# Slim serial-bus servo motor for small robot joints

**Who needs it, and why**
- Operators of small sorting arms, grippers and walking robots. They run the machines themselves and pay for the repairs.
- A worn joint should be mended on their own bench, not thrown away.

**What it must do**
- Give 1.47 N·m (15 kg cm) at 7.4 V for spells of up to a second, and 0.37 N·m continuously: 1.9 kg on a 20 mm horn.
- Turn at 408°/s at 7.4 V, unloaded.
- Turn endlessly, and report the absolute output angle from power-up in steps of 0.1° or finer.
- Lost motion at the output: 0.5° at most.

**What it must fit**
- Existing brackets pass a body of 36 × 15 mm. They have a notch for the lead, 8 mm wide and 4 mm deep.
- Four 4.3 mm fixing holes on a 43 × 7.5 mm pattern, centred on the body.
- At most 22 mm deep below the mounting face, 38 mm high overall and 54 mm long over the mountings.
- Output on the centreline, 12 mm from the lead end. Standard 25-tooth horn spline, 5.95 mm over the tips, with an M3 horn screw.
- Supply of 5 to 8.4 V, drawing at most 15 W at 7.4 V. Half-duplex TTL bus on a 150 mm lead with a three-way plug at 2.5 mm pitch.
- At most 45 g.

**Where it works**
- Dry and indoors, −20 to 60 °C.

**Repair**
- Motor, electronics and worn drive parts can each be changed with one cross-head screwdriver and no soldering.

**Making and cost**
- 3,000 a year, with a works cost aim of €45 each.
- The maker is a small precision milling and gear-cutting shop. Its finest gear hob is module 0.3, and it grinds no bore under 3 mm.

The designer's answer:

**What the joint must carry**

On a 20 mm horn, 1.47 N·m is 74 N at the tip and 0.37 N·m is 18.5 N. The peak sizes the teeth, shafts and current limit. The continuous figure sets the heating. The horn force also bends the output shaft, because it acts above the case.

The body width is the tightest limit. With 0.8 mm walls, 15 mm leaves 13.4 mm inside for motor and gears alike.

**Folding the drive into 36 × 15 mm**

A motor in line with the output, driving planetary stages, would be compact. It loses because its ring gears have internal teeth, which a hob cannot cut, and because the motor would cover the shaft end where I want to read the angle.

I stand the motor upright beside the output and put the spur gears above the motor. Strung out in a row, the centres would add up to 4.8 + 3 × 8.1 + 8.6 = 37.7 mm, longer than the case. So the gears zigzag between two fixed pins, and all the axes fit within 16.7 mm.

The motor is a bought coreless type, 12 mm across and 14 mm long. An iron-core motor would cost less, but the train multiplies rotor inertia by 405² at the output, so a light rotor matters.

**Five steps down from 30,000 rpm**

At 7.4 V the motor turns at 30,000 rpm. I leave 2,500 rpm of that for the gears' drag, and 408°/s is 68 rpm, so the ratio must be about 405. A motor wound for 27,500 rpm would miss the speed by that drag. At rated torque the train takes some 1,300 rpm: a quarter of the motor's drop of 5,300 rpm, at the efficiency assumed below. Unloaded, it should take no more.

Four stages cannot give it. At module 0.3 a 43-tooth wheel is already 13.1 mm across. An 8-tooth pinion has a root of 1.95 mm, which suits the motor shaft but not a 2 mm pin, and the smallest I use on the pins has 11 teeth. Four stages then give at most 43/8 × (43/11)³ = 321. I use five: 24/8, 43/11, 42/12, 42/11 and 31/12, together 404.9.

With an assumed train efficiency of 75%, peak torque needs 1.47 / (404.9 × 0.75) = 4.84 mN·m. At 2.3 mN·m/A that is 2.10 A. The 2.4 Ω winding could draw 3.1 A at 7.4 V, so there is current in hand. At 5 V it stalls at 2.08 A, about 1.46 N·m.

**Teeth, pins and the play between them**

Faces grow with torque: 0.6, 0.6, 0.9, 2.1 and 3.9 mm. The last mesh carries 1.47 / 0.0062 = 237 N and uses module 0.4; the others use 0.3. I estimate its flank pressure at about 2,000 MPa at peak. That is above the endurance limit, so the number of peaks the teeth bear must be worked out and tested; too few would call for wider faces. At rated torque the pressure halves.

The wheels and their pinions are 16MnCr5, hobbed and case hardened. Each pinion's teeth run right up to its wheel and leave no run-out for a hob, so the two are cut apart. The wheel is broached and pressed on the stubs of the pinion's teeth.

These gears turn greased on hardened pins. The fourth gear puts about 330 N on the 2 mm pin, or 330 / (2 × 6) = 27.5 MPa in its bore. Ball bearings here would cost more and take the rim that the pinions need. With no grinding under 3 mm, the bores are reamed before hardening, with 0.03 mm of play.

Each mesh has 0.04 mm of backlash, to absorb run-out and scatter of centres. Cold uses some of it: from 20 to −20 °C the aluminium case closes an 8.6 mm centre on steel gears by 8.6 × 11×10⁻⁶ × 40 = 0.004 mm. The price is lost motion. The last mesh alone gives 0.04 / 6.2 rad = 0.37°, all the teeth 0.56°, and bore play an estimated 0.48° more. Ground teeth and tighter bores would help, but neither the shop nor the cost aim allows them. To reach 0.5° an outside gear grinder must finish them all the same, to 0.02 mm of backlash and 0.01 mm of bore play: 0.56 / 2 + 0.48 / 3 = 0.44°. That leaves 0.06°, or 0.0065 mm at the output wheel, for play in its bearings, their seats and the pins' feet. The upper seat's H7 alone allows 0.018 mm, so the seats must be matched to their bearings. Whether they then keep within it, and the case centres and the pressed wheels run true enough, has to be worked out, and the price quoted.

**An output shaft that reports its own angle**

A potentiometer would leave a dead band in each turn, and a motor encoder would miss the gear play. I put a magnet on the lower end of the output gear, 1 mm from a 12-bit sensor on the board. It reads 360 / 4096 = 0.088°, free of lost motion.

The output gear runs in two ball bearings, 6 × 12 × 3 above and 3 × 7 × 2 below. With tooth and horn forces added, the upper one sees about 275 N at peak. The lower one sees about 110 N when the two forces oppose. The static rating and life of both need confirming. At the spline's root, 5.1 mm round a 3 mm hole, peak torque gives 64 MPa of shear.

No hob cuts the spline, so the blank is metal injection moulded with it. The wheel is then hobbed and hardened, and the journals are ground. The magnet's carrier is turned brass, which is non-magnetic.

**A case that holds the gear centres**

The case is three pieces of milled 6061-T6. The top case holds the ears, the upper bearing and both pins. The middle case has a 1.5 mm deck that locates the motor, the lower bearing and the pins' feet. A cover closes the base.

Die casting would need three dies and still leave every seat to be machined. At 3,000 a year, milling saves the dies and suits the shop. The seats in each piece are cut in one set-up. A plastic case would be lighter but would carry the motor's heat away poorly. Pockets and 0.8 mm walls hold the mass down.

The ears are 2 mm thick. The worst case is a 20 mm horn pointing out over the lead end, 26 mm from the middle of the fixings. Each fixing there takes about 74 × 26 / (4 × 21.8) + 74 / 4 = 41 N sideways.

**Current, board and lead**

The FR4 board lies beside the motor and carries the controller, bridge and angle sensor. It holds the motor to a mean of 2.12 A and trips at 2.8 A. At full voltage that mean would draw 7.4 × 2.12 = 15.7 W, so the controller also holds the motor's draw to 14.5 W, which slows the joint at peak torque. At peak the winding makes 2.12² × 2.4 = 10.8 W, so after a second the controller falls back to rated torque. There the current is 0.53 A and the heat 0.7 W.

Motor and lead plug in under the board, and a PET sheet insulates the cover below. A moulded TPE grommet guides the lead. A collar crimped behind it takes a tug before the plug does.

**Built upside down, opened with one screwdriver**

Assembly starts in the upturned top case: pins, output gear, then the four compound gears with shims chosen for 0.03 mm of end play at each shim, and last the lower bearing. The middle case follows with its motor. Then come the magnet carrier and magnet, board, plugs, grommet and cover. Four M1.6 × 20 screws hold the stack.

For repair, those four screws free the cover and let the middle case lift off the gears. The 5.4 mm carrier passes through a 5.8 mm hole, so no press fit is disturbed. The first gear then lifts off alone. The lower bearing stays on the output gear, held by the carrier, and overlaps the second wheel by about 1.5 mm. So the other three gears must come out and go back together with the output gear, which is fiddly. The motor has two more screws and one plug; the board has two screws and both plugs. Spare motors come with a pinion fitted, spare gears as pressed pairs, spare output gears with their bearings, carrier and magnet, and spare top cases with their pins. A new gear may need its shims chosen again, which takes measuring. To avoid that, spare pairs must be held to a length that suits the old shims; the tolerance has to be worked out.

**Check against the brief**

- Peak torque: 1.48 N·m calculated at 7.4 V; efficiency, tooth life and both bearings to be tested. Below 74.5% efficiency the current limit must rise.
- Continuous 0.37 N·m, or 1.9 kg at 20 mm: 0.53 A calculated; heating to be tested at 60 °C.
- Speed: not shown yet. With 1,300 rpm lost to the gears' drag, (30,000 − 1,300) / 404.9 × 6 = 425°/s; the drag is to be measured, and above 2,500 rpm a faster winding is needed. The speed falls to roughly 365°/s at rated torque.
- Endless turning and absolute angle: met, in steps of 0.088° against 0.1°.
- Lost motion: missed, 1.0° against 0.5°, with the output bearings' play on top.
- Bracket: met. Body 36 × 15 mm, holes as given; the grommet projects 2.85 mm and is 6.1 mm wide, in a notch 4 mm deep and 8 mm wide.
- Depth, height and length: met at 20.0, 33.9 and 49 mm against 22, 38 and 54 mm.
- Output place, spline and horn screw: met, 12 mm from the lead end, 25 teeth over 5.95 mm, and M3.
- Supply voltage, bus and lead: met by design. The controller holds the motor to 14.5 W, and the logic adds 0.15 W. Whether the bridge's losses and the current reading's error fit in the 0.35 W left below 15 W has to be worked out; if not, the 14.5 W must come down.
- Mass: met, 38.2 g against 45 g. Bought parts are 13.2 g of it, with the motor at 9.0 g.
- −20 to 60 °C: to be tested. The case has no seals, which suits dry rooms only.
- Repair: met for the motor and board, with one cross-head screwdriver and no soldering. All four compound gears wait on the shim tolerance. Refitting the last three together with the output gear is also to be tested.
- 3,000 a year: the processes are chosen for it, but the shop's hours are still to be reckoned.
- €45: not costed; parts and hours must be added up before release. The milled case and plain bores serve it; finishing the gears outside works against it.

The model that follows still has the coarser gears. They hold up its release unless you can live with 1.0° or more of lost motion. Would you rather do that, or pay more than €45 if the finer gears need it?

design.py (build123d, millimetres) builds the pieces and their assembly, and ends with product, the parts list, where each made piece names the folder of its shop programs.

FILE: design.py
"""Slim serial bus servo: coreless motor, five spur stages of 405:1, magnetic encoder, milled aluminium case."""
from math import acos, atan2, cos, degrees, hypot, pi, radians, sin, tan

from build123d import *


# Case
case_l, case_w, corner_r = 36, 15, 0.8
cover_h, middle_h, top_h = 3.8, 12.9, 12.5
top_chamfer, cover_chamfer = 0.3, 0.2
output_x = 6
boss_d, boss_h, boss_chamfer, boss_hole_d = 10.7, 0.4, 0.1, 6.3
ear_span, ear_t, ear_rise, ear_fillet = 49, 2, 3.1, 0.2
ear_pitch_x, ear_pitch_y, ear_hole_d, ear_slot_w = 43, 7.5, 4.3, 2.4
wall, post_r, room_r = 0.8, 1.5, 1.6
lip_h, lip_w, lip_play, lip_headroom, post_relief = 1, 0.6, 0.05, 0.1, 0.15  # the lips locate on the straight walls only
lead_in, edge_break = 0.3, 0.15

# Screws, all M1.6 with a cross recess
screw_d, screw_pitch, screw_hole_d = 1.6, 0.35, 1.8
head_d, head_h = 2.2, 0.8
screw_pitch_x, screw_pitch_y = 33.2, 12.2
recess_r, recess_h = 1.25, 0.6
case_screw_l, case_thread_l = 20, 4.5
small_screw_l, small_head_d, small_head_h = 3.5, 2.4, 0.6

# Output spline: the 25T servo horn standard, with an M3 horn screw
spline_teeth, spline_d, spline_root_d, spline_land, spline_groove, spline_root_h = 25, 5.95, 5.1, 0.18, 60, 0.05
spline_h, spline_tip_r = 4.1, 0.7
horn_screw_d, horn_screw_pitch, horn_thread_l, horn_mouth_d = 3, 0.5, 5, 3.6

# Gear train, 24/8 x 43/11 x 42/12 x 42/11 x 31/12 = 405. A toothing is (module, teeth, profile shift, tip diameter, thinning)
# Four stages would need teeth finer than the finest hob, of module 0.3, so there are five
pressure_angle, dedendum, root_fillet, flank_points = 20, 1.25, 0.38, 5  # dedendum and fillet in modules
backlash = 0.04  # of each mesh: room for the scatter of its centres, and for the run-out of teeth that are hardened and not ground
pinion_thinning = 0.01  # the pinions' tips are narrow, so the wheels give most of the backlash
wheel_thinning = backlash - pinion_thinning
motor_pinion, first_wheel = (0.3, 8, 0.5, 3.22, pinion_thinning), (0.3, 24, -0.5, 7.5, wheel_thinning)
first_pinion, second_wheel = (0.3, 11, 0.55, 4.19, pinion_thinning), (0.3, 43, -0.55, 13.1, wheel_thinning)
second_pinion, third_wheel = (0.3, 12, 0.7, 4.55, pinion_thinning), (0.3, 42, -0.7, 12.75, wheel_thinning)
third_pinion, fourth_wheel = first_pinion, (0.3, 42, -0.02, 13.1, wheel_thinning)
fourth_pinion, output_wheel = (0.4, 12, 0.45, 5.95, pinion_thinning), (0.4, 31, -0.45, 12.84, wheel_thinning)
first_centres, stage_centres, final_centres = 4.8, 8.1, 8.6
first_face, second_face, third_face, fourth_face, output_face = 0.6, 0.6, 0.9, 2.1, 3.9
motor_pinion_l, pinion_overlap = 1.2, 0.1
seat_step, seat_root_room = 0.25, 0.08  # each wheel is pressed on the stubs of its pinion's teeth, up to a shoulder
output_hub_d, output_hub_h, stem_d, stem_draft = 7, 0.25, 3.7, 0.04
output_rim_d, output_web_hub_d, output_recess_h = 8.8, 5.2, 2.2
end_play, output_play, wheel_gap = 0.03, 0.1, 0.2  # the shims' thickness is chosen to set the end play
press, light_press, carrier_press = 0.01, 0.004, 0.025  # interference of pins and wheels, of a bearing's ring, and of the brass carrier

# Gear pins: pressed deep into the top case, up to a step, and steadied in the deck. Thrust shims are (bore, outside)
middle_pin_d, middle_pin_l, second_pin_d, second_pin_l = 2, 13.5, 1.2, 10
pin_end_gap, pin_step, pin_step_h = 0.15, 0.05, 0.5
pin_play = 0.01  # in the deck's reamed holes
pinion_play = 0.03  # in the pinions' reamed bores, which hardening and the pressed wheel close a little
small_shim, large_shim, shim_t = (1.3, 2.5), (2.1, 3.2), 0.1

# Open output bearings MR126 and 683 as (bore, outside, width). They stay on the output gear and slide into their seats
upper_bearing, lower_bearing = (6, 12, 3), (3, 7, 2)
journal_play = 0.005
upper_seat_d, lower_seat_d = upper_bearing[1], lower_bearing[1]  # H7, masked for anodising
upper_journal_d, lower_journal_d = upper_bearing[0] + light_press, lower_bearing[0] - journal_play
upper_relief_d, upper_relief_h, lower_ledge_d, lower_ledge_h = 9.4, 0.15, 5.8, 0.6

# Coreless motor 1214, centred by its pilot and clocked by a pip
motor_d, motor_l, motor_cap_d, motor_cap_l = 12, 14, 11.6, 1.5
motor_pilot_d, motor_pilot_h, motor_shaft_d, motor_seat_d = 3.4, 0.9, 1, 0.8
pip_d, pip_h, pip_at, pip_hole_d = 1.2, 0.7, (-2.6, -2.6), 1.25
knurl_ribs, knurl_d, knurl_root_d, knurl_land = 12, 0.84, 0.76, 0.03
motor_screw_pitch, motor_thread_l = 9, 2.4
motor_tag_pitch, motor_tag_reach, motor_tag_rise = 2.4, 7, 0.7
motor_bore_d, pilot_seat_d = 12.1, 3.41

# Inside of the case
deck_drop, deck_t, roof_t, floor_t = 0.4, 1.5, 1, 0.6
steady_l, steady_w, steady_offset, lip_gap_l = 3.6, 5, 0.25, 7
end_pocket_l, rib_w, roof_pad_l, roof_end_w = 7, 5, 13.6, 9
film_t, film_l, film_w, film_x = 0.2, 13.5, 11, 7.25

# Control board and encoder
board_t, board_rise, board_gap = 0.8, 2.7, 0.2
board_screws, pillar_r, board_thread_l = [(3.35, 4.3), (12.6, -4.3)], 1.5, 3.3
sensor_h, sensor_gap = 0.8, 1
magnet_d, magnet_h, magnet_seat_d = 4, 2, 4.05
carrier_d, carrier_neck_d, carrier_neck_l, spigot_l = 5.4, 4.2, 0.3, 2.2

# Flat wire-to-board connectors under the board, mated from below, as (length, width, height, pitch, ways)
lead_connector, lead_socket_at = (5.4, 7.4, 1.8, 1.7, 3), (4.7, -2)
motor_connector, motor_socket_at = (4.5, 4.2, 1.5, 1.2, 2), (7.6, 4)
socket_wall, socket_floor, key_size, wire_depth, plug_grip = 0.4, 0.3, 0.8, 1, 0.02

# Lead, grommet and plug
core_d, motor_wire_d, lead_rise = 1.2, 0.7, 2.9
flange_w, flange_h, flange_l = 6, 3.8, 1
nose_w, nose_h, nose_l, grommet_r, grommet_edge_r = 5, 2.7, 1.8, 0.5, 0.4
mould_line_w, mould_line_h = 0.2, 0.05
neck_w, neck_h, keeper_w, keeper_l = 4.8, 2.4, 5.4, 0.7
window_h = 2.15  # the cover squeezes the grommet's neck on to the cores
stop_l, stop_wall, stop_bite = 1.2, 0.6, 0.05  # a collar crimped on the lead takes a pull to the grommet
plug_l, plug_w, plug_h, plug_pitch = 8, 7.9, 3.9, 2.5  # three-way 5264 housing

# Heights above the floor: the servo stands on its screw heads
base_z = head_h - recess_h
lower_seam_z = base_z + cover_h
upper_seam_z = lower_seam_z + middle_h
top_z = upper_seam_z + top_h
spline_top_z = top_z + boss_h + spline_h
deck_z = upper_seam_z - deck_drop
motor_z = deck_z - deck_t
spacing = shim_t + end_play
first_gear_z = deck_z + spacing
second_gear_z = first_gear_z + first_face + wheel_gap
third_gear_z = second_gear_z + second_face + wheel_gap
fourth_gear_z = third_gear_z + third_face + wheel_gap
output_wheel_z = fourth_gear_z + fourth_face + wheel_gap
third_top_z, fourth_top_z = output_wheel_z, output_wheel_z + output_face + pinion_overlap
steady_z, pin_boss_z, pad_z = second_gear_z - spacing, third_top_z + spacing, fourth_top_z + spacing
pin_foot_z = motor_z + pin_end_gap
motor_shaft_l = first_gear_z + first_face - motor_z
upper_bearing_z = output_wheel_z + output_face + output_hub_h
upper_seat_z = upper_bearing_z + upper_bearing[2] + output_play
lower_bearing_z = deck_z - lower_bearing[2]
output_end_z = lower_bearing_z - spigot_l
output_gear_l = spline_top_z - output_end_z
board_z = lower_seam_z + board_rise
magnet_z = board_z + board_t + sensor_h + sensor_gap
lead_z = base_z + lead_rise

# Places along the case
middle_x = output_x - final_centres
second_x = middle_x - stage_centres
motor_x = second_x + first_centres
bay_x = motor_x + motor_bore_d / 2 + wall
cover_wall = wall + lip_w
keeper_x = case_l / 2 - cover_wall - keeper_l
screw_places = [(sx * screw_pitch_x / 2, sy * screw_pitch_y / 2) for sx in (-1, 1) for sy in (-1, 1)]
ear_places = [(sx * ear_pitch_x / 2, sy * ear_pitch_y / 2) for sx in (-1, 1) for sy in (-1, 1)]
motor_screws = [(motor_x, sy * motor_screw_pitch / 2) for sy in (-1, 1)]
pip_hole_at = (motor_x + pip_at[0], pip_at[1])

# The middle and the second pin's holes: in the top case (x, diameter, mouth, step), in the deck (x, diameter, mouth)
pin_seats = [(x, d, mouth_z - upper_seam_z, pin_foot_z + length - lead_in + pin_step - upper_seam_z)
             for x, d, length, mouth_z in ((middle_x, middle_pin_d, middle_pin_l, pad_z), (second_x, second_pin_d, second_pin_l, pin_boss_z))]
pin_feet = [(x, d + press + pin_play, mouth_z - lower_seam_z) for x, d, mouth_z in ((middle_x, middle_pin_d, steady_z), (second_x, second_pin_d, deck_z))]

# Compound gears as (wheel, its face, pinion) and their pinions as (pinion, seat, length, bore)
small_bore_d, large_bore_d = second_pin_d + press + pinion_play, middle_pin_d + press + pinion_play
first_gear, first_arbor = (first_wheel, first_face, first_pinion), (first_pinion, first_face, third_gear_z - spacing - first_gear_z, small_bore_d)
second_gear, second_arbor = (second_wheel, second_face, second_pinion), (second_pinion, second_face, fourth_gear_z - spacing - second_gear_z, large_bore_d)
third_gear, third_arbor = (third_wheel, third_face, third_pinion), (third_pinion, third_face, third_top_z - third_gear_z, small_bore_d)
fourth_gear, fourth_arbor = (fourth_wheel, fourth_face, fourth_pinion), (fourth_pinion, fourth_face, fourth_top_z - fourth_gear_z, large_bore_d)

ON = (Align.CENTER, Align.CENTER, Align.MIN)
UNDER = (Align.CENTER, Align.CENTER, Align.MAX)


def polar(r, angle):
    return r * cos(angle), r * sin(angle)


def toothed(flank, teeth, root_r):
    """The outline of all teeth, with a tooth on +X and round roots. A flank is (radius, half the tooth's angle) from foot to tip."""
    pitch = 2 * pi / teeth
    (foot_r, foot_half), (tip_r, tip_half) = flank[0], flank[-1]
    with BuildLine() as tooth:
        for side in (-1, 1):
            points = [polar(r, side * half) for r, half in flank]
            Line(*points) if len(points) == 2 else Spline(*points)
        ThreePointArc(polar(tip_r, -tip_half), (tip_r, 0), polar(tip_r, tip_half))
        ThreePointArc(polar(foot_r, foot_half), polar(root_r, pitch / 2), polar(foot_r, pitch - foot_half))
    return Face(Wire([edge.rotate(Axis.Z, degrees(k * pitch)) for k in range(teeth) for edge in tooth.edges()]))


def root_d(toothing):
    module, teeth, shift, *_ = toothing
    return module * (teeth - 2 * (dedendum - shift))


def gear_outline(toothing, thinner=0):
    """Teeth as the hob leaves them: its rounded tip sweeps the root's fillet, which runs into the involute."""
    module, teeth, shift, tip_d, thinning = toothing
    alpha, pitch_r, round_r = radians(pressure_angle), module * teeth / 2, root_fillet * module
    half_tooth = (pi / 4 + shift * tan(alpha)) * module - (thinning + thinner) / 2
    depth = pitch_r - root_d(toothing) / 2 - round_r
    aside = half_tooth + depth * tan(alpha) + round_r / cos(alpha)
    flank = []
    for k in range(flank_points):
        lean = (pi / 2 - alpha) * k / (flank_points - 1)
        across, out = depth * tan(lean) + round_r * sin(lean), pitch_r - depth - round_r * cos(lean)
        flank.append((hypot(across, out), (aside + depth * tan(lean)) / pitch_r - atan2(across, out)))
    form_r = flank[-1][0]
    for k in range(1, flank_points + 1):
        r = form_r + (tip_d / 2 - form_r) * k / flank_points
        roll = acos(pitch_r * cos(alpha) / r)
        flank.append((r, half_tooth / pitch_r + tan(alpha) - alpha - tan(roll) + roll))
    return toothed(flank, teeth, root_d(toothing) / 2)


def wheel_bore(pinion):
    """The toothed bore that grips the stubs of a pinion's teeth on flanks and tips."""
    with BuildSketch() as outline:
        add(gear_outline(pinion, press))
        Circle((pinion[3] - press) / 2 - seat_step, mode=Mode.INTERSECT)
        Circle(root_d(pinion) / 2 + seat_root_room)
    return outline.sketch


def spline_outline():
    lean = tan(radians(spline_groove / 2) - pi / spline_teeth)
    flank = [(d / 2, (spline_land + (spline_d - d) * lean) / d) for d in (spline_root_d + 2 * spline_root_h, spline_d)]
    return toothed(flank, spline_teeth, spline_root_d / 2)


def footprint(length=case_l):
    with BuildSketch() as outline:
        RectangleRounded(length, case_w, corner_r)
    return outline.sketch


def rounded_room(outline, radius=room_r):
    """Rounds every sharp corner of a pocket's outline for the cutter."""
    def sharp(vertex):
        a, b = [edge % end for edge in outline.edges() for end in (0, 1) if (edge @ end - Vector(vertex)).length < 1e-5]
        return abs(a.dot(b)) < 0.999
    with BuildSketch() as rounded:
        add(outline)
        fillet([v for v in rounded.vertices() if sharp(v)], radius)
    return rounded.sketch


def room(inset=0, relief=0):
    """The inside of the walls, round the four screw posts."""
    with BuildSketch() as outline:
        Rectangle(case_l - 2 * (wall + inset), case_w - 2 * (wall + inset))
        with Locations(*screw_places):
            Circle(post_r + inset + relief, mode=Mode.SUBTRACT)
    return rounded_room(outline.sketch)


def lip_outside():
    return room(lip_play, post_relief)


def lip_inside():
    return room(lip_w, post_relief)


def board_bay(inset=0):
    """The room beside the motor that takes the board."""
    with BuildSketch() as outline:
        add(room(inset))
        with Locations((bay_x + inset, 0)):
            RectangleRounded(case_l, case_w - 2 * (wall + inset), room_r, align=(Align.MIN, Align.CENTER), mode=Mode.INTERSECT)
    return outline.sketch


def sensor_bay():
    """The room above the board, between the two corner pillars that carry it."""
    half_w, end_x = case_w / 2 - wall, case_l / 2 - wall
    (near_x, near_y), (far_x, far_y) = board_screws
    with BuildSketch() as between:
        Polygon((bay_x, -half_w), (far_x - pillar_r, -half_w), (far_x - pillar_r, far_y + pillar_r), (end_x, far_y + pillar_r),
                (end_x, half_w), (near_x + pillar_r, half_w), (near_x + pillar_r, near_y - pillar_r), (bay_x, near_y - pillar_r), align=None)
    with BuildSketch() as outline:
        add(rounded_room(between.sketch))
        add(room(), mode=Mode.INTERSECT)
    return outline.sketch


def end_pocket():
    """Lightens the case behind the motor."""
    with BuildSketch() as outline:
        add(room())
        with Locations((wall - case_l / 2 + end_pocket_l, 0)):
            RectangleRounded(case_l, case_w - 2 * wall, room_r, align=(Align.MAX, Align.CENTER), mode=Mode.INTERSECT)
    return outline.sketch


def steady():
    """The boss on the deck that holds the middle pin's foot close under its gears."""
    with BuildSketch() as outline:
        with Locations((middle_x + steady_offset, 0)):
            RectangleRounded(steady_l, steady_w, room_r)
    return outline.sketch


def roof_pockets():
    """Either side of the rib that holds both pins, and beyond the pad that holds the upper bearing."""
    with BuildSketch() as beside:
        with Locations((output_x - roof_pad_l / 2, 0)):
            Rectangle(case_l, case_w - 2 * wall, align=(Align.MAX, Align.CENTER))
        with Locations(((second_x + output_x) / 2, 0)):
            SlotCenterToCenter(output_x - second_x, rib_w, mode=Mode.SUBTRACT)
    with BuildSketch() as outline:
        add(rounded_room(beside.sketch))
        add(room(), mode=Mode.INTERSECT)
        with Locations((output_x + roof_pad_l / 2, 0)):
            RectangleRounded(case_l / 2 - wall - output_x - roof_pad_l / 2, roof_end_w, room_r, align=(Align.MIN, Align.CENTER))
    return outline.sketch


def ear_cuts():
    with BuildSketch() as outline:
        for x, y in ear_places:
            with Locations((x, y)):
                Circle(ear_hole_d / 2)
                Rectangle(ear_span - ear_pitch_x, ear_slot_w, align=(Align.MIN if x > 0 else Align.MAX, Align.CENTER))
    return outline.sketch


def screw_recesses():
    """Four corner recesses, each open to both sides."""
    with BuildSketch() as outline:
        with GridLocations(screw_pitch_x + 2 * recess_r * 3, screw_pitch_y + 2 * recess_r * 3, 2, 2):
            RectangleRounded(8 * recess_r, 8 * recess_r, recess_r)
    return outline.sketch


def make_top_case():
    """Origin: the middle of the upper seam."""
    ear_top = ear_rise + ear_t
    pin_boss, pad, seat_top = (z - upper_seam_z for z in (pin_boss_z, pad_z, upper_seat_z))
    with BuildPart() as case:
        extrude(footprint(), top_h)
        chamfer(case.edges().group_by(Axis.Z)[-1], top_chamfer)
        with Locations((0, 0, ear_rise)):
            Box(ear_span + 2, case_w + 2, ear_t, align=ON)
        fillet(case.faces().filter_by(Plane.XY).filter_by_position(Axis.Z, ear_top - 0.01, ear_top + 0.01)[0].inner_wires()[0].edges(), ear_fillet)
        extrude(footprint(ear_span), top_h, mode=Mode.INTERSECT)
        extrude(Plane.XY.offset(ear_rise) * ear_cuts(), ear_t, mode=Mode.SUBTRACT)
        with Locations((output_x, 0, top_h)):
            Cylinder(boss_d / 2, boss_h, align=ON)
        chamfer(case.edges().group_by(Axis.Z)[-1], boss_chamfer)
        # Gear room, with the boss of the second pin left standing
        extrude(room(), pad, mode=Mode.SUBTRACT)
        chamfer(case.faces().sort_by(Axis.Z)[0].inner_wires()[0].edges(), lead_in)
        extrude(roof_pockets(), top_h - roof_t, mode=Mode.SUBTRACT)
        with Locations((second_x, 0, pin_boss)):
            Cylinder(rib_w / 2, pad - pin_boss, align=ON)
        for x, d, mouth, step in pin_seats:
            with Locations((x, 0, mouth)):
                Cone(d / 2 + lead_in, d / 2, lead_in, align=ON, mode=Mode.SUBTRACT)
                Cylinder(d / 2, step - mouth, align=ON, mode=Mode.SUBTRACT)
                Cylinder(d / 2 - pin_step, step + pin_step_h - mouth, align=ON, mode=Mode.SUBTRACT)
        with Locations((output_x, 0)):
            Cylinder(upper_seat_d / 2, seat_top, align=ON, mode=Mode.SUBTRACT)
            Cylinder(upper_relief_d / 2, seat_top + upper_relief_h, align=ON, mode=Mode.SUBTRACT)
            Cylinder(boss_hole_d / 2, top_h + boss_h, align=ON, mode=Mode.SUBTRACT)
        with Locations((output_x, 0, pad)):
            Cone(upper_seat_d / 2 + lead_in, upper_seat_d / 2, lead_in, align=ON, mode=Mode.SUBTRACT)
        with Locations(*screw_places):
            Cylinder(screw_d / 2, case_thread_l, align=ON, mode=Mode.SUBTRACT)
            Cylinder((screw_d - screw_pitch) / 2, case_thread_l + 3 * screw_pitch, align=ON, mode=Mode.SUBTRACT)
    return case.part


def make_middle_case():
    """Origin: the middle of the lower seam."""
    ledge, deck, motor_top = board_rise + board_t, deck_z - lower_seam_z, motor_z - lower_seam_z
    with BuildPart() as case:
        extrude(footprint(), middle_h)
        extrude(Plane.XY.offset(middle_h) * lip_outside(), lip_h)
        chamfer(case.edges().group_by(Axis.Z)[-1], lead_in)
        extrude(Plane.XY.offset(deck) * lip_inside(), deck_drop + lip_h, mode=Mode.SUBTRACT)
        with Locations((middle_x, 0, middle_h)):  # the second gear reaches over the lip
            Box(lip_gap_l, case_w, lip_h, align=ON, mode=Mode.SUBTRACT)
        extrude(Plane.XY.offset(deck) * steady(), steady_z - deck_z)
        extrude(room(), lip_h + lip_headroom, mode=Mode.SUBTRACT)
        chamfer(case.faces().sort_by(Axis.Z)[0].inner_wires()[0].edges(), lead_in)
        extrude(board_bay(), ledge, mode=Mode.SUBTRACT)
        extrude(sensor_bay(), deck - lower_bearing[2] - lower_ledge_h, mode=Mode.SUBTRACT)
        extrude(end_pocket(), motor_top, mode=Mode.SUBTRACT)
        with Locations((motor_x, 0)):
            Cylinder(motor_bore_d / 2, motor_top, align=ON, mode=Mode.SUBTRACT)
        with Locations((motor_x, 0, lip_h + lip_headroom)):
            Cone(motor_bore_d / 2 + lead_in, motor_bore_d / 2, lead_in, align=ON, mode=Mode.SUBTRACT)
        for (x, y), d in (((motor_x, 0), pilot_seat_d), (pip_hole_at, pip_hole_d)):
            with Locations((x, y, motor_top)):
                Cone(d / 2 + lead_in, d / 2, lead_in, align=ON, mode=Mode.SUBTRACT)
                Cylinder(d / 2, deck_t, align=ON, mode=Mode.SUBTRACT)
        with Locations((output_x, 0, deck)):
            Cylinder(lower_seat_d / 2, lower_bearing[2], align=UNDER, mode=Mode.SUBTRACT)
            Cylinder(lower_ledge_d / 2, deck, align=UNDER, mode=Mode.SUBTRACT)
            Cone(lower_seat_d / 2, lower_seat_d / 2 + lead_in, lead_in, align=UNDER, mode=Mode.SUBTRACT)
        for x, d, mouth in pin_feet:
            with Locations((x, 0, mouth)):
                CounterSinkHole(d / 2, d / 2 + lead_in, mouth - motor_top, counter_sink_angle=90)
        with Locations(*screw_places, *motor_screws):
            Cylinder(screw_hole_d / 2, middle_h, align=ON, mode=Mode.SUBTRACT)
        with Locations(*[(x, y, ledge) for x, y in board_screws]):
            Cylinder(screw_d / 2, board_thread_l, align=ON, mode=Mode.SUBTRACT)
            Cylinder((screw_d - screw_pitch) / 2, board_thread_l + 3 * screw_pitch, align=ON, mode=Mode.SUBTRACT)
        with Locations((case_l / 2, 0, lead_rise - cover_h)):
            Box(2 * cover_wall, neck_w, window_h, mode=Mode.SUBTRACT)
    return case.part


def make_bottom_cover():
    """Origin: the middle of the underside."""
    with BuildPart() as cover:
        extrude(footprint(), cover_h)
        chamfer(cover.edges().group_by(Axis.Z)[0], cover_chamfer)
        extrude(Plane.XY.offset(cover_h) * lip_outside(), lip_h)
        chamfer(cover.edges().group_by(Axis.Z)[-1], lead_in)
        extrude(Plane.XY.offset(floor_t) * lip_inside(), cover_h + lip_h, mode=Mode.SUBTRACT)
        extrude(screw_recesses(), recess_h, mode=Mode.SUBTRACT)
        with Locations(*screw_places):
            Cylinder(screw_hole_d / 2, cover_h, align=ON, mode=Mode.SUBTRACT)
        with Locations((case_l / 2, 0, lead_rise - window_h / 2)):
            Box(4 * cover_wall, neck_w, cover_h, align=ON, mode=Mode.SUBTRACT)
    return cover.part


def turned(profile):
    """The half section of a solid round piece, for a revolve about Z, from (radius, height) upward."""
    with BuildSketch(Plane.XZ) as section:
        Polygon((0, profile[0][1]), *profile, (0, profile[-1][1]), align=None)
    return section.sketch


def output_blank(stock=0, toothed_wheel=True):
    """The output gear without its hole, with stock a side on both journals."""
    shoulder_z, wheel_z, journal_z = (z - output_end_z for z in (deck_z, output_wheel_z, upper_bearing_z))
    spline_z = journal_z + upper_bearing[2]
    lower_r, upper_r = lower_journal_d / 2 + stock, upper_journal_d / 2 + stock
    with BuildPart() as crown:
        Cylinder(upper_journal_d / 2, output_gear_l, align=ON)
        fillet(crown.edges().group_by(Axis.Z)[-1], spline_tip_r)
    with BuildPart() as gear:
        extrude(Plane.XY.offset(spline_z) * spline_outline(), output_gear_l - spline_z)
        add(crown.part, mode=Mode.INTERSECT)  # rounds the ends of the teeth
        with BuildSketch(Plane.XY.offset(wheel_z)):
            add(gear_outline(output_wheel)) if toothed_wheel else Circle(output_wheel[3] / 2 + stock)
        extrude(amount=output_face)
        with BuildSketch(Plane.XY.offset(wheel_z)):
            Circle(output_rim_d / 2)
            Circle(output_web_hub_d / 2, mode=Mode.SUBTRACT)
        extrude(amount=output_recess_h, mode=Mode.SUBTRACT)
        revolve(turned([(lower_r - lead_in, 0), (lower_r, lead_in), (lower_r, shoulder_z), (stem_d / 2, shoulder_z),
                        (stem_d / 2 + stem_draft, wheel_z), (stem_d / 2, wheel_z + output_face), (output_hub_d / 2, wheel_z + output_face),
                        (output_hub_d / 2, journal_z), (upper_r, journal_z), (upper_r, spline_z)]), Axis.Z)
    return gear.part


def make_output_gear():
    """Origin: the lower end. The solid lower journal runs on as the magnet carrier's spigot."""
    # No hob cuts the spline's grooves, so it is moulded on the blank whose wheel is then hobbed
    with BuildPart() as gear:
        add(output_blank())
        with Locations((0, 0, output_gear_l)):
            CounterSinkHole(horn_screw_d / 2, horn_mouth_d / 2, horn_thread_l, counter_sink_angle=90)
            Cylinder((horn_screw_d - horn_screw_pitch) / 2, horn_thread_l + 3 * horn_screw_pitch, align=UNDER, mode=Mode.SUBTRACT)
    return gear.part


def gear_wheel(wheel, face, pinion):
    """Origin: its underside, flush with its pinion's end."""
    with BuildPart() as gear:
        with BuildSketch():
            add(gear_outline(wheel))
            add(wheel_bore(pinion), mode=Mode.SUBTRACT)
        extrude(amount=face)
    return gear.part


def pinion_profile(pinion, seat_l, length):
    tip_r = pinion[3] / 2
    seat_r = tip_r - seat_step
    return [(seat_r - edge_break, 0), (seat_r, edge_break), (seat_r, seat_l), (tip_r, seat_l), (tip_r, length - edge_break), (tip_r - edge_break, length)]


def gear_pinion(pinion, seat_l, length, bore_d):
    """Origin: the end that takes the wheel. The other end goes first on to the pin and into mesh."""
    with BuildPart() as gear:
        extrude(gear_outline(pinion), length)
        revolve(turned(pinion_profile(pinion, seat_l, length)), Axis.Z, mode=Mode.INTERSECT)
        with Locations((0, 0, length)):
            CounterSinkHole(bore_d / 2, bore_d / 2 + lead_in, length, counter_sink_angle=90)
    return gear.part


def make_first_gear():
    return gear_wheel(*first_gear)


def make_second_gear():
    return gear_wheel(*second_gear)


def make_third_gear():
    return gear_wheel(*third_gear)


def make_fourth_gear():
    return gear_wheel(*fourth_gear)


def make_first_pinion():
    return gear_pinion(*first_arbor)


def make_second_pinion():
    return gear_pinion(*second_arbor)


def make_third_pinion():
    return gear_pinion(*third_arbor)


def make_fourth_pinion():
    return gear_pinion(*fourth_arbor)


def make_motor_pinion():
    """Origin: the end that goes first on to the shaft."""
    with BuildPart() as pinion:
        extrude(gear_outline(motor_pinion), motor_pinion_l)
        with Locations(Rotation(180, 0, 0)):
            CounterSinkHole(motor_seat_d / 2, motor_seat_d / 2 + edge_break / 2, motor_pinion_l, counter_sink_angle=90)
    return pinion.part


def carrier_profile():
    length = lower_bearing_z - magnet_z
    return [(carrier_d / 2, 0), (carrier_d / 2, length - carrier_neck_l), (carrier_neck_d / 2, length - carrier_neck_l), (carrier_neck_d / 2, length)]


carrier_bore_d = lower_journal_d - carrier_press


def make_magnet_carrier():
    """Origin: the magnet's face. It is pressed over the spigot before the magnet is glued in; its neck keeps the lower bearing on its journal."""
    length = carrier_profile()[-1][1]
    with BuildPart() as carrier:
        revolve(turned(carrier_profile()), Axis.Z)
        with Locations((0, 0, length)):
            CounterSinkHole(carrier_bore_d / 2, carrier_bore_d / 2 + lead_in, length, counter_sink_angle=90)
        with Locations(Rotation(180, 0, 0)):
            CounterSinkHole(magnet_seat_d / 2, magnet_seat_d / 2 + lead_in, magnet_h, counter_sink_angle=90)
    return carrier.part


def lead_slot(grown=0):
    with BuildSketch() as outline:
        SlotCenterToCenter(2 * core_d, core_d + 2 * grown)
    return outline.sketch


def make_grommet():
    """Origin: on the lead's centre line, at the outside of the end wall."""
    steps = ((0, flange_l, flange_w, flange_h), (flange_l, nose_l, nose_w, nose_h))
    with BuildPart() as grommet:
        for x, length, w, h in steps:
            with BuildSketch(Plane.YZ.offset(x)):
                RectangleRounded(w, h, grommet_r)
            extrude(amount=length)
            fillet(grommet.faces().sort_by(Axis.X)[-1].outer_wire().edges(), grommet_edge_r)
        for x, length, w, h in steps:
            with BuildSketch() as mould_line:
                with Locations((x, 0)):
                    Rectangle(length + mould_line_h, w + 2 * mould_line_h, align=(Align.MIN, Align.CENTER))
                fillet(mould_line.vertices().group_by(Axis.X)[-1], grommet_edge_r + mould_line_h)
            extrude(amount=mould_line_w / 2, both=True)
        Box(cover_wall, neck_w, neck_h, align=(Align.MAX, Align.CENTER, Align.CENTER))
        with BuildSketch(Plane.YZ.offset(-cover_wall)):
            RectangleRounded(keeper_w, flange_h, grommet_r)
        extrude(amount=-keeper_l)
        extrude(Plane.YZ * lead_slot(), 2 * (flange_l + nose_l), both=True, mode=Mode.SUBTRACT)
    return grommet.part


def make_lead_stop():
    """Drawn as crimped. Origin: on the lead's centre line, at the face that bears on the grommet."""
    with BuildPart() as stop:
        with BuildSketch(Plane.YZ):
            add(lead_slot(stop_wall - stop_bite))
            add(lead_slot(-stop_bite), mode=Mode.SUBTRACT)
        extrude(amount=-stop_l)
    return stop.part


def keyed_outline(connector, wider=0):
    """A board plug from below, with one corner cut off as its key."""
    length, width, *_ = connector
    with BuildSketch() as outline:
        Rectangle(length - 2 * socket_wall, width - 2 * socket_wall + wider)
        chamfer(outline.vertices().group_by(Axis.X)[0].sort_by(Axis.Y)[0], key_size)
    return outline.sketch


def wire_mouths(connector):
    """Where each wire ends in a board plug, which it leaves toward +X."""
    length, _, height, pitch, ways = connector
    return [(length / 2 - socket_wall - wire_depth, (k - (ways - 1) / 2) * pitch, -(height + socket_floor) / 2) for k in range(ways)]


def board_socket(connector):
    """Origin: the middle of the face that is soldered under the board."""
    length, width, height, pitch, ways = connector
    with BuildPart() as socket:
        Box(length, width, height, align=UNDER)
        extrude(Plane.XY.offset(-height) * keyed_outline(connector), height - socket_floor, dir=(0, 0, 1), mode=Mode.SUBTRACT)
        with Locations((length / 2, 0, -socket_floor)):
            Box(4 * socket_wall, ways * pitch, height, align=UNDER, mode=Mode.SUBTRACT)
    return socket.part


def board_plug(connector, wire_d):
    """Origin: that of its socket, whose side walls grip it."""
    height = connector[2]
    with BuildPart() as plug:
        extrude(Plane.XY.offset(-height) * keyed_outline(connector, plug_grip), height - socket_floor, dir=(0, 0, 1))
        chamfer(plug.edges().group_by(Axis.Z)[-1], edge_break)
        with Locations(*wire_mouths(connector)):
            Cylinder(wire_d / 2, 2 * wire_depth, rotation=(0, 90, 0), align=ON, mode=Mode.SUBTRACT)
    return plug.part


def make_lead_socket():
    return board_socket(lead_connector)


def make_lead_plug():
    return board_plug(lead_connector, core_d)


def make_motor_socket():
    return board_socket(motor_connector)


def make_motor_plug():
    return board_plug(motor_connector, motor_wire_d)


def make_control_board():
    with BuildPart() as board:
        extrude(board_bay(board_gap), board_t)
        with Locations(*board_screws):
            Cylinder(screw_hole_d / 2, board_t, align=ON, mode=Mode.SUBTRACT)
    return board.part


def make_insulating_sheet():
    with BuildPart() as sheet:
        with BuildSketch():
            RectangleRounded(film_l, film_w, room_r)
        extrude(amount=film_t)
    return sheet.part


def make_motor():
    """Origin: the middle of the front face. The cap is open behind the shaft, for the anvil pin that backs it while the pinion is pressed on."""
    with BuildPart() as motor:
        Cylinder(motor_d / 2, motor_l - motor_cap_l, align=UNDER)
        fillet(motor.edges().group_by(Axis.Z)[-1], 0.3)
        Cylinder(motor_cap_d / 2, motor_l, align=UNDER)
        for at, d, h in (((0, 0), motor_pilot_d, motor_pilot_h), (pip_at, pip_d, pip_h)):
            with Locations(at):
                Cylinder(d / 2, h, align=ON)
            chamfer(motor.edges().filter_by_position(Axis.Z, h - 0.01, h + 0.01).filter_by(GeomType.CIRCLE), edge_break)
        with Locations((0, 0, motor_tag_rise - motor_l)), GridLocations(0, motor_tag_pitch, 1, 2):
            Box(motor_tag_reach, 1, 0.2, align=(Align.MIN, Align.CENTER, Align.CENTER))
        with GridLocations(0, motor_screw_pitch, 1, 2):
            Cylinder(screw_d / 2, motor_thread_l, align=UNDER, mode=Mode.SUBTRACT)
        with Locations((0, 0, motor_pilot_h)):
            Cylinder(motor_shaft_d / 2 + 0.02, motor_pilot_h + motor_l, align=UNDER, mode=Mode.SUBTRACT)
    return motor.part


def make_motor_rotor():
    """Its end is stepped down and straight knurled for the pinion."""
    shoulder_z, rear_z = motor_shaft_l - motor_pinion_l, motor_pilot_h - motor_l + output_play
    rib = [(knurl_root_d / 2 + knurl_land / 3, 0.75 * pi / knurl_ribs), (knurl_d / 2, knurl_land / knurl_d)]
    with BuildPart() as rotor:
        revolve(turned([(motor_shaft_d / 2, rear_z), (motor_shaft_d / 2, shoulder_z)]), Axis.Z)
        extrude(Plane.XY.offset(shoulder_z) * toothed(rib, knurl_ribs, knurl_root_d / 2), motor_pinion_l)
    return rotor.part


def shim_washer(bore_d, outside_d):
    with BuildPart() as shim:
        Cylinder(outside_d / 2, shim_t, align=ON)
        Hole(bore_d / 2)
    return shim.part


def make_shim():
    return shim_washer(*small_shim)


def make_large_shim():
    return shim_washer(*large_shim)


def bearing_ring(bearing, outer):
    bore, outside, width = bearing
    split = bore + (outside - bore) / 4
    with BuildPart() as ring:
        Cylinder((outside if outer else split) / 2, width, align=ON)
        Cylinder((split + 0.1 if outer else bore) / 2, width, align=ON, mode=Mode.SUBTRACT)
        if outer:
            with Locations((0, 0, 0), (0, 0, width)):
                Cylinder((outside + bore - split) / 2, 0.4, mode=Mode.SUBTRACT)
    return ring.part


def make_upper_outer_ring():
    return bearing_ring(upper_bearing, True)


def make_upper_inner_ring():
    return bearing_ring(upper_bearing, False)


def make_lower_outer_ring():
    return bearing_ring(lower_bearing, True)


def make_lower_inner_ring():
    return bearing_ring(lower_bearing, False)


def chamfered_rod(d, length, size):
    with BuildPart() as rod:
        Cylinder(d / 2, length, align=ON)
        chamfer(rod.edges().filter_by(GeomType.CIRCLE), size)
    return rod.part


def make_middle_pin():
    return chamfered_rod(middle_pin_d + press, middle_pin_l, lead_in)


def make_second_pin():
    return chamfered_rod(second_pin_d + press, second_pin_l, lead_in)


def make_magnet():
    return chamfered_rod(magnet_d, magnet_h, edge_break)


def pan_screw(length, d, h):
    """Origin: under the head; the shank points to -Z."""
    with BuildPart() as screw:
        Cylinder(d / 2, h, align=ON)
        fillet(screw.edges().group_by(Axis.Z)[-1], h / 2)
        Cylinder(screw_d / 2, length, align=UNDER)
        chamfer(screw.edges().group_by(Axis.Z)[0], edge_break)
        with BuildSketch(Plane.XY.offset(h)):
            Rectangle(d * 0.6, 0.35)
            Rectangle(0.35, d * 0.6)
        extrude(amount=-h * 0.75, mode=Mode.SUBTRACT)
    return screw.part


def make_case_screw():
    return pan_screw(case_screw_l, head_d, head_h)


def make_small_screw():
    return pan_screw(small_screw_l, small_head_d, small_head_h)


def make_plug():
    """Origin: under the face where the cores enter; one corner is cut off as the key."""
    with BuildPart() as plug:
        Box(plug_l, plug_w, plug_h, align=(Align.MIN, Align.CENTER, Align.MIN))
        chamfer(plug.edges().filter_by(Axis.X).group_by(Axis.Z)[-1].sort_by(Axis.Y)[0], key_size)
        for x, size, depth in ((0, 1.7, 2), (plug_l, 0.9, -4)):
            with BuildSketch(Plane.YZ.offset(x)), Locations((0, plug_h / 2)), GridLocations(plug_pitch, 0, 3, 1):
                Rectangle(size, size)
            extrude(amount=depth, mode=Mode.SUBTRACT)
    return plug.part


# The lead's centre line outside the grommet as (x, y, z, heading, roll): 150 long, with half a twist, lying in a loop
lead_way = [(28, -0.7, 2.7, -14, 100), (35, -3, 1.7, -20, 150), (48, -7, core_d / 2, -18, 180), (87, -17, core_d / 2, 0, 180),
            (100, -4, core_d / 2, 90, 180), (87, 7, core_d / 2, 185, 180), (60, 3.7, 1, 182, 180)]
plug_at, plug_heading = (48, 3.5), 180


def core(k):
    """The way of one core: k is -1 for the white signal core, 0 for supply and 1 for ground."""
    def beside(x, y, z, heading, roll, pitch=core_d):
        along, (aside, below) = polar(1, radians(heading)), polar(k * pitch, radians(roll))
        return ["case", [x - aside * along[1], y + aside * along[0], z - below], [*along, 0]]
    x, y, z = wire_mouths(lead_connector)[k + 1]
    return [*[["case", [lead_socket_at[0] + x + out, lead_socket_at[1] + y, board_z + z], [1, 0, 0]] for out in (0, wire_depth + socket_wall)],
            *[beside(x, 0, lead_z, 0, 0) for x in (keeper_x - stop_l, case_l / 2 + flange_l + nose_l)],
            *[beside(*point) for point in lead_way],
            beside(*plug_at, plug_h / 2, plug_heading, 180, plug_pitch)]


def motor_wire(k):
    """From a tag of the motor up to its plug, whose socket is turned to face the motor."""
    x, y, z = wire_mouths(motor_connector)[k]
    tag = [motor_x + motor_tag_reach - 0.5, (0.5 - k) * motor_tag_pitch, motor_z - motor_l + motor_tag_rise]
    return [["case", tag, [0.4, 0.8, 0.4]],
            *[["case", [motor_socket_at[0] - x - out, motor_socket_at[1] - y, board_z + z], [1, 0, 0]] for out in (wire_depth + socket_wall, 0)]]


def meshed(wheel_turn, wheel, pinion, toward):
    """The turn of a pinion that stands in mesh with a turned wheel; toward is its bearing from the wheel."""
    return (toward + 180 + (180 - (wheel_turn - toward) * wheel[1]) / pinion[1]) % (360 / pinion[1])

if __name__ == "__main__":
    shim, wide_shim, case_screw, small_screw = make_shim(), make_large_shim(), make_case_screw(), make_small_screw()
    fourth_turn = meshed(0, output_wheel, fourth_pinion, 180)
    third_turn = meshed(fourth_turn, fourth_wheel, third_pinion, 180)
    second_turn = meshed(third_turn, third_wheel, second_pinion, 0)
    first_turn = meshed(second_turn, second_wheel, first_pinion, 180)
    motor_turn = meshed(first_turn, first_wheel, motor_pinion, 0)
    head_down, about_turn = (180, 0, 0), (0, 0, 180)
    assembly = Compound(children=[
        Location((0, 0, lower_seam_z)) * make_middle_case(),  # Middle case-1
        Location((0, 0, upper_seam_z)) * make_top_case(),  # Top case-1
        Location((0, 0, base_z)) * make_bottom_cover(),  # Bottom cover-1
        *[Location((x, y, base_z + recess_h), head_down) * case_screw for x, y in screw_places],  # Case screw
        Location((motor_x, 0, motor_z)) * make_motor(),  # Motor-1
        Location((motor_x, 0, motor_z)) * make_motor_rotor(),  # Motor rotor-1
        Location((motor_x, 0, motor_z + motor_shaft_l - motor_pinion_l), (0, 0, motor_turn)) * make_motor_pinion(),  # Motor pinion-1
        *[Location((x, y, deck_z)) * small_screw for x, y in motor_screws],  # Small screw
        Location((middle_x, 0, pin_foot_z)) * make_middle_pin(),  # Middle pin-1
        Location((second_x, 0, pin_foot_z)) * make_second_pin(),  # Second pin-1
        *[Location((second_x, 0, z - spacing)) * shim for z in (first_gear_z, third_gear_z, pin_boss_z)],  # Shim
        *[Location((middle_x, 0, z - spacing)) * wide_shim for z in (second_gear_z, fourth_gear_z, pad_z)],  # Large shim
        Location((second_x, 0, first_gear_z), (0, 0, first_turn)) * make_first_gear(),  # First gear-1
        Location((second_x, 0, first_gear_z), (0, 0, first_turn)) * make_first_pinion(),  # First pinion-1
        Location((middle_x, 0, second_gear_z), (0, 0, second_turn)) * make_second_gear(),  # Second gear-1
        Location((middle_x, 0, second_gear_z), (0, 0, second_turn)) * make_second_pinion(),  # Second pinion-1
        Location((second_x, 0, third_gear_z), (0, 0, third_turn)) * make_third_gear(),  # Third gear-1
        Location((second_x, 0, third_gear_z), (0, 0, third_turn)) * make_third_pinion(),  # Third pinion-1
        Location((middle_x, 0, fourth_gear_z), (0, 0, fourth_turn)) * make_fourth_gear(),  # Fourth gear-1
        Location((middle_x, 0, fourth_gear_z), (0, 0, fourth_turn)) * make_fourth_pinion(),  # Fourth pinion-1
        Location((output_x, 0, output_end_z)) * make_output_gear(),  # Output gear-1
        Location((output_x, 0, upper_bearing_z)) * make_upper_outer_ring(),  # Upper outer ring-1
        Location((output_x, 0, upper_bearing_z)) * make_upper_inner_ring(),  # Upper inner ring-1
        Location((output_x, 0, lower_bearing_z)) * make_lower_outer_ring(),  # Lower outer ring-1
        Location((output_x, 0, lower_bearing_z)) * make_lower_inner_ring(),  # Lower inner ring-1
        Location((output_x, 0, magnet_z)) * make_magnet_carrier(),  # Magnet carrier-1
        Location((output_x, 0, magnet_z)) * make_magnet(),  # Magnet-1
        Location((0, 0, board_z)) * make_control_board(),  # Control board-1
        *[Location((x, y, board_z), head_down) * small_screw for x, y in board_screws],  # Small screw
        Location((*lead_socket_at, board_z)) * make_lead_socket(),  # Lead socket-1
        Location((*lead_socket_at, board_z)) * make_lead_plug(),  # Lead plug-1
        Location((*motor_socket_at, board_z), about_turn) * make_motor_socket(),  # Motor socket-1
        Location((*motor_socket_at, board_z), about_turn) * make_motor_plug(),  # Motor plug-1
        Location((film_x, 0, base_z + floor_t)) * make_insulating_sheet(),  # Insulating sheet-1
        Location((case_l / 2, 0, lead_z)) * make_grommet(),  # Grommet-1
        Location((keeper_x, 0, lead_z)) * make_lead_stop(),  # Lead stop-1
        Location((*plug_at, 0), (0, 0, plug_heading)) * make_plug(),  # Plug-1
    ])

    def thread(male, start, end, d=screw_d, pitch=screw_pitch):
        return {"male": male, "d": d, "pitch": pitch, "from": start, "to": end}

    def hinge(name, body, x, z):
        return {"name": name, "type": "hinge", "on": "case", "moves": body, "at": [x, 0, z], "axis": [0, 0, 1]}

    def mesh(follows, drive, pinion_copy, wheel_copy, small, large):
        return {"follows": follows, "drive": drive, "ratio": -large[1] / small[1], "between": [pinion_copy, wheel_copy]}

    def put(copies, way, travel):
        return {"put": copies, "from": [0, 0, way], "travel": travel}

    def lower_gear(name, travel):
        """The wheel is pressed on its pinion, and the pair goes on to its pin."""
        return [{"group": name, "steps": [{"put": [f"{name} pinion-1"]}, put([f"{name} gear-1"], -1, 4)]}, put([f"@{name}"], -1, travel)]

    stages = ["First", "Second", "Third", "Fourth"]
    motor_name = "coreless DC motor 12 x 14, 7.4 V, 2.4 ohm, 30000 rpm, 2.3 mNm/A, knurled shaft, with two wires"
    upper_name, lower_name = "open ball bearing MR126, 6 x 12 x 3", "open ball bearing 683, 3 x 7 x 2"
    gear_steel, case_alloy = "case-hardening steel 16MnCr5", "aluminium 6061-T6"
    product = {
        "name": "Slim serial bus servo, 15 kg cm",
        "yearly": 3000,
        "pieces": {
            "Top case": {"folder": "top_case", "material": case_alloy, "finish": "#23272f anodised aluminium",
                         "threads": [thread(False, [x, y, 0], [x, y, case_thread_l]) for x, y in screw_places]},
            "Middle case": {"folder": "middle_case", "material": case_alloy, "finish": "#e0283c anodised aluminium",
                            "threads": [thread(False, [x, y, board_rise + board_t], [x, y, board_rise + board_t + board_thread_l]) for x, y in board_screws]},
            "Bottom cover": {"folder": "bottom_cover", "material": case_alloy, "finish": "#23272f anodised aluminium"},
            "Output gear": {"folder": "output_gear", "material": gear_steel, "finish": "nickel"},
            **{f"{name} {kind}": {"folder": f"{name.lower()}_{kind}", "material": gear_steel, "finish": "steel"} for name in stages for kind in ("gear", "pinion")},
            "Motor pinion": {"folder": "motor_pinion", "material": "alloy steel 42CrMo4", "finish": "steel"},
            "Magnet carrier": {"folder": "magnet_carrier", "material": "brass C360", "finish": "brass"},
            "Grommet": {"folder": "grommet", "material": "TPE", "finish": "black rubber"},
            "Insulating sheet": {"folder": "insulating_sheet", "material": "PET", "finish": "white plastic"},
            "Control board": {"folder": "control_board", "material": "FR4", "finish": "green"},
            "Motor": {"bought": motor_name, "material": "steel", "finish": "zinc steel", "grams": 8.9,
                      "threads": [thread(False, [0, y, 0], [0, y, -motor_thread_l]) for _, y in motor_screws]},
            "Motor rotor": {"bought": motor_name, "material": "steel", "finish": "steel", "grams": 0.1},
            "Upper outer ring": {"bought": upper_name, "material": "steel", "finish": "steel", "grams": 0.87},
            "Upper inner ring": {"bought": upper_name, "material": "steel", "finish": "steel", "grams": 0.38},
            "Lower outer ring": {"bought": lower_name, "material": "steel", "finish": "steel", "grams": 0.23},
            "Lower inner ring": {"bought": lower_name, "material": "steel", "finish": "steel", "grams": 0.09},
            "Middle pin": {"bought": "hardened and ground pin 2 p6 x 13.5, bearing steel", "material": "steel", "finish": "steel", "grams": 0.33},
            "Second pin": {"bought": "hardened and ground pin 1.2 p6 x 10, bearing steel", "material": "steel", "finish": "steel", "grams": 0.09},
            "Shim": {"bought": "shim washer 1.3 x 2.5 x 0.1, hardened steel", "material": "steel", "finish": "steel"},
            "Large shim": {"bought": "shim washer 2.1 x 3.2 x 0.1, hardened steel", "material": "steel", "finish": "steel"},
            "Magnet": {"bought": "neodymium disc magnet 4 x 2, diametrally magnetised", "material": "steel", "finish": "nickel", "grams": 0.19},
            "Case screw": {"bought": "cross-recessed pan head screw M1.6 x 20, head 2.2, nickel plated, with locking patch", "material": "steel",
                           "finish": "nickel", "grams": 0.3, "threads": [thread(True, [0, 0, 0], [0, 0, -case_screw_l])]},
            "Small screw": {"bought": "cross-recessed pan head screw M1.6 x 3.5, head 2.4, nickel plated, with locking patch", "material": "steel",
                            "finish": "nickel", "grams": 0.06, "threads": [thread(True, [0, 0, 0], [0, 0, -small_screw_l])]},
            "Lead socket": {"bought": "keyed flat board socket, 3 ways, 1.7 mm pitch, 4 A", "material": "PA6", "finish": "black plastic", "grams": 0.06},
            "Lead plug": {"bought": "keyed flat crimp plug, 3 ways, 1.7 mm pitch, 4 A", "material": "PA6", "finish": "white plastic", "grams": 0.06},
            "Motor socket": {"bought": "keyed flat board socket, 2 ways, 1.2 mm pitch, 3 A", "material": "PA6", "finish": "black plastic", "grams": 0.03},
            "Motor plug": {"bought": "keyed flat crimp plug, 2 ways, 1.2 mm pitch, 3 A", "material": "PA6", "finish": "white plastic", "grams": 0.02},
            "Lead stop": {"bought": "brass crimp collar 3.8 x 1.2, strain relief", "material": "brass", "finish": "brass", "grams": 0.06},
            "Plug": {"bought": "keyed crimp plug 5264, 3 ways, 2.5 mm pitch, 3 A", "material": "PA6", "finish": "white plastic", "grams": 0.3},
        },
        "bodies": {
            "case": ["Middle case-1"],
            "output": ["Output gear-1", "Upper inner ring-1", "Lower inner ring-1", "Magnet carrier-1", "Magnet-1"],
            **{f"{name.lower()} gear": [f"{name} gear-1", f"{name} pinion-1"] for name in stages},
            "rotor": ["Motor rotor-1", "Motor pinion-1"],
        },
        "joins": [
            ["Motor pinion-1", "Motor rotor-1", "press"],
            ["Upper inner ring-1", "Output gear-1", "press"],
            ["Middle pin-1", "Top case-1", "press"],
            ["Second pin-1", "Top case-1", "press"],
            *[[f"{name} gear-1", f"{name} pinion-1", "press"] for name in stages],
            ["Magnet carrier-1", "Output gear-1", "press"],
            ["Magnet-1", "Magnet carrier-1", "glue"],
            ["Insulating sheet-1", "Bottom cover-1", "glue"],
            ["Lead socket-1", "Control board-1", "solder"],
            ["Motor socket-1", "Control board-1", "solder"],
            ["Lead plug-1", "Lead socket-1", "press"],
            ["Motor plug-1", "Motor socket-1", "press"],
        ],
        "joints": [
            hinge("output", "output", output_x, upper_bearing_z),  # turns on without a stop
            hinge("fourth gear", "fourth gear", middle_x, fourth_gear_z),
            hinge("third gear", "third gear", second_x, third_gear_z),
            hinge("second gear", "second gear", middle_x, second_gear_z),
            hinge("first gear", "first gear", second_x, first_gear_z),
            hinge("rotor", "rotor", motor_x, motor_z),
        ],
        "couples": [
            mesh("fourth gear", "output", "Fourth pinion-1", "Output gear-1", fourth_pinion, output_wheel),
            mesh("third gear", "fourth gear", "Third pinion-1", "Fourth gear-1", third_pinion, fourth_wheel),
            mesh("second gear", "third gear", "Second pinion-1", "Third gear-1", second_pinion, third_wheel),
            mesh("first gear", "second gear", "First pinion-1", "Second gear-1", first_pinion, second_wheel),
            mesh("rotor", "first gear", "Motor pinion-1", "First gear-1", motor_pinion, first_wheel),
        ],
        "drives": [{"joint": "output", "by": ["Motor-1", "Motor rotor-1"], "rated": 0.37, "peak": 1.47, "speed": 408, "brake": False}],
        # The payload is the rated torque on a horn of 20; the horn is the user's, so the load stands on the spline
        "tools": [{"on": "Output gear-1", "at": [output_x, 0, spline_top_z], "payload_kg": 1.9}],
        # Supply: 5 to 8.4 V (7.4 nominal), 15 W and 2.2 A at most, from the host through the plug, the two black cores and the socket J1,
        #   then the 3 A fuse F1 and the reverse-polarity transistor Q5; the clamp D1 and the tantalum C2 take surges.
        # Logic rail: 3.3 V, 20 mA, from the regulator U3 to the controller U1, the angle sensor U2 and the current amplifier U4.
        # Motor: 2.4 ohm, from the bridge Q1 to Q4 (5 A) through the socket J2 and its two wires. U4 gives U1 the current in the shunt R1,
        #   0.8 mA a count, and U1 chops at 96 kHz to hold a jam to the peak torque, a mean of 2.12 A, and the draw to 14.5 W. At 2.8 A, above the crest of the
        #   ripple, U4 trips the timer's break input. From the current and the thermistor beside the motor U1 reckons the winding's heat,
        #   and falls back to rated torque after a second at peak.
        # Encoder: U2 on the board under the magnet, read over I2C; no cable. Bus: the white core, half-duplex TTL, to U1.
        # There is no brake and no stop input: an emergency stop cuts the supply at the host.
        "cables": [
            {"d": core_d, "finish": "white plastic", "through": core(-1)},
            {"d": core_d, "finish": "black plastic", "through": core(0)},
            {"d": core_d, "finish": "black plastic", "through": core(1)},
            {"d": motor_wire_d, "finish": "red plastic", "through": motor_wire(0)},
            {"d": motor_wire_d, "finish": "blue plastic", "through": motor_wire(1)},
        ],
        # It is built upside down, in the top case, and the gears are greased. The lead comes with its plugs, grommet and stop on it
        "order": [
            {"put": ["Top case-1"]},
            put(["Middle pin-1", "Second pin-1"], -1, 14),
            {"group": "shaft", "steps": [{"put": ["Output gear-1"]}, put(["Upper outer ring-1", "Upper inner ring-1"], 1, 9)]},
            put(["@shaft"], -1, 20),
            put(["Large shim-3", "Shim-3"], -1, 15),
            *lower_gear("Fourth", 15),
            *lower_gear("Third", 11),
            put(["Large shim-2"], -1, 8),
            *lower_gear("Second", 8),
            put(["Shim-2"], -1, 7),
            *lower_gear("First", 7),
            put(["Large shim-1", "Shim-1"], -1, 6),
            put(["Lower outer ring-1", "Lower inner ring-1"], -1, 6),
            {"group": "motor", "steps": [{"put": ["Motor-1", "Motor rotor-1"]}, put(["Motor pinion-1"], 1, 4)]},
            {"group": "middle", "steps": [{"put": ["Middle case-1"]}, put(["@motor"], -1, 15), put(["Small screw-1", "Small screw-2"], 1, 6)]},
            put(["@middle"], -1, 7),
            put(["Magnet carrier-1"], -1, 15),
            put(["Magnet-1"], -1, 12),
            {"group": "board", "steps": [{"put": ["Control board-1"]}, put(["Lead socket-1"], -1, 3), put(["Motor socket-1"], -1, 3)]},
            put(["@board"], -1, 12),
            put(["Small screw-3", "Small screw-4"], -1, 12),
            put(["Motor plug-1", "Lead plug-1"], -1, 7),
            put(["Grommet-1"], -1, 6),
            put(["Lead stop-1"], -1, 6),
            {"group": "cover", "steps": [{"put": ["Bottom cover-1"]}, put(["Insulating sheet-1"], 1, 6)]},
            put(["@cover"], -1, 8),
            put([f"Case screw-{k}" for k in (1, 2, 3, 4)], -1, 23),
            put(["Plug-1"], 1, 6),
        ],
        "show": [
            {"move": {"output": 90}, "seconds": 1},
            {"move": {"output": -180}, "seconds": 1.5},
            {"move": {"output": 180}, "seconds": 1.5},
            {"move": {"output": 720}, "seconds": 2, "steady": True},
        ],
        "spec": {"grams": 38.2, "volts": 7.4, "watts": 15, "size": [None, None, spline_top_z],
                 "loads": [{"joint": "output", "newton_metres": 1.47}]},
    }
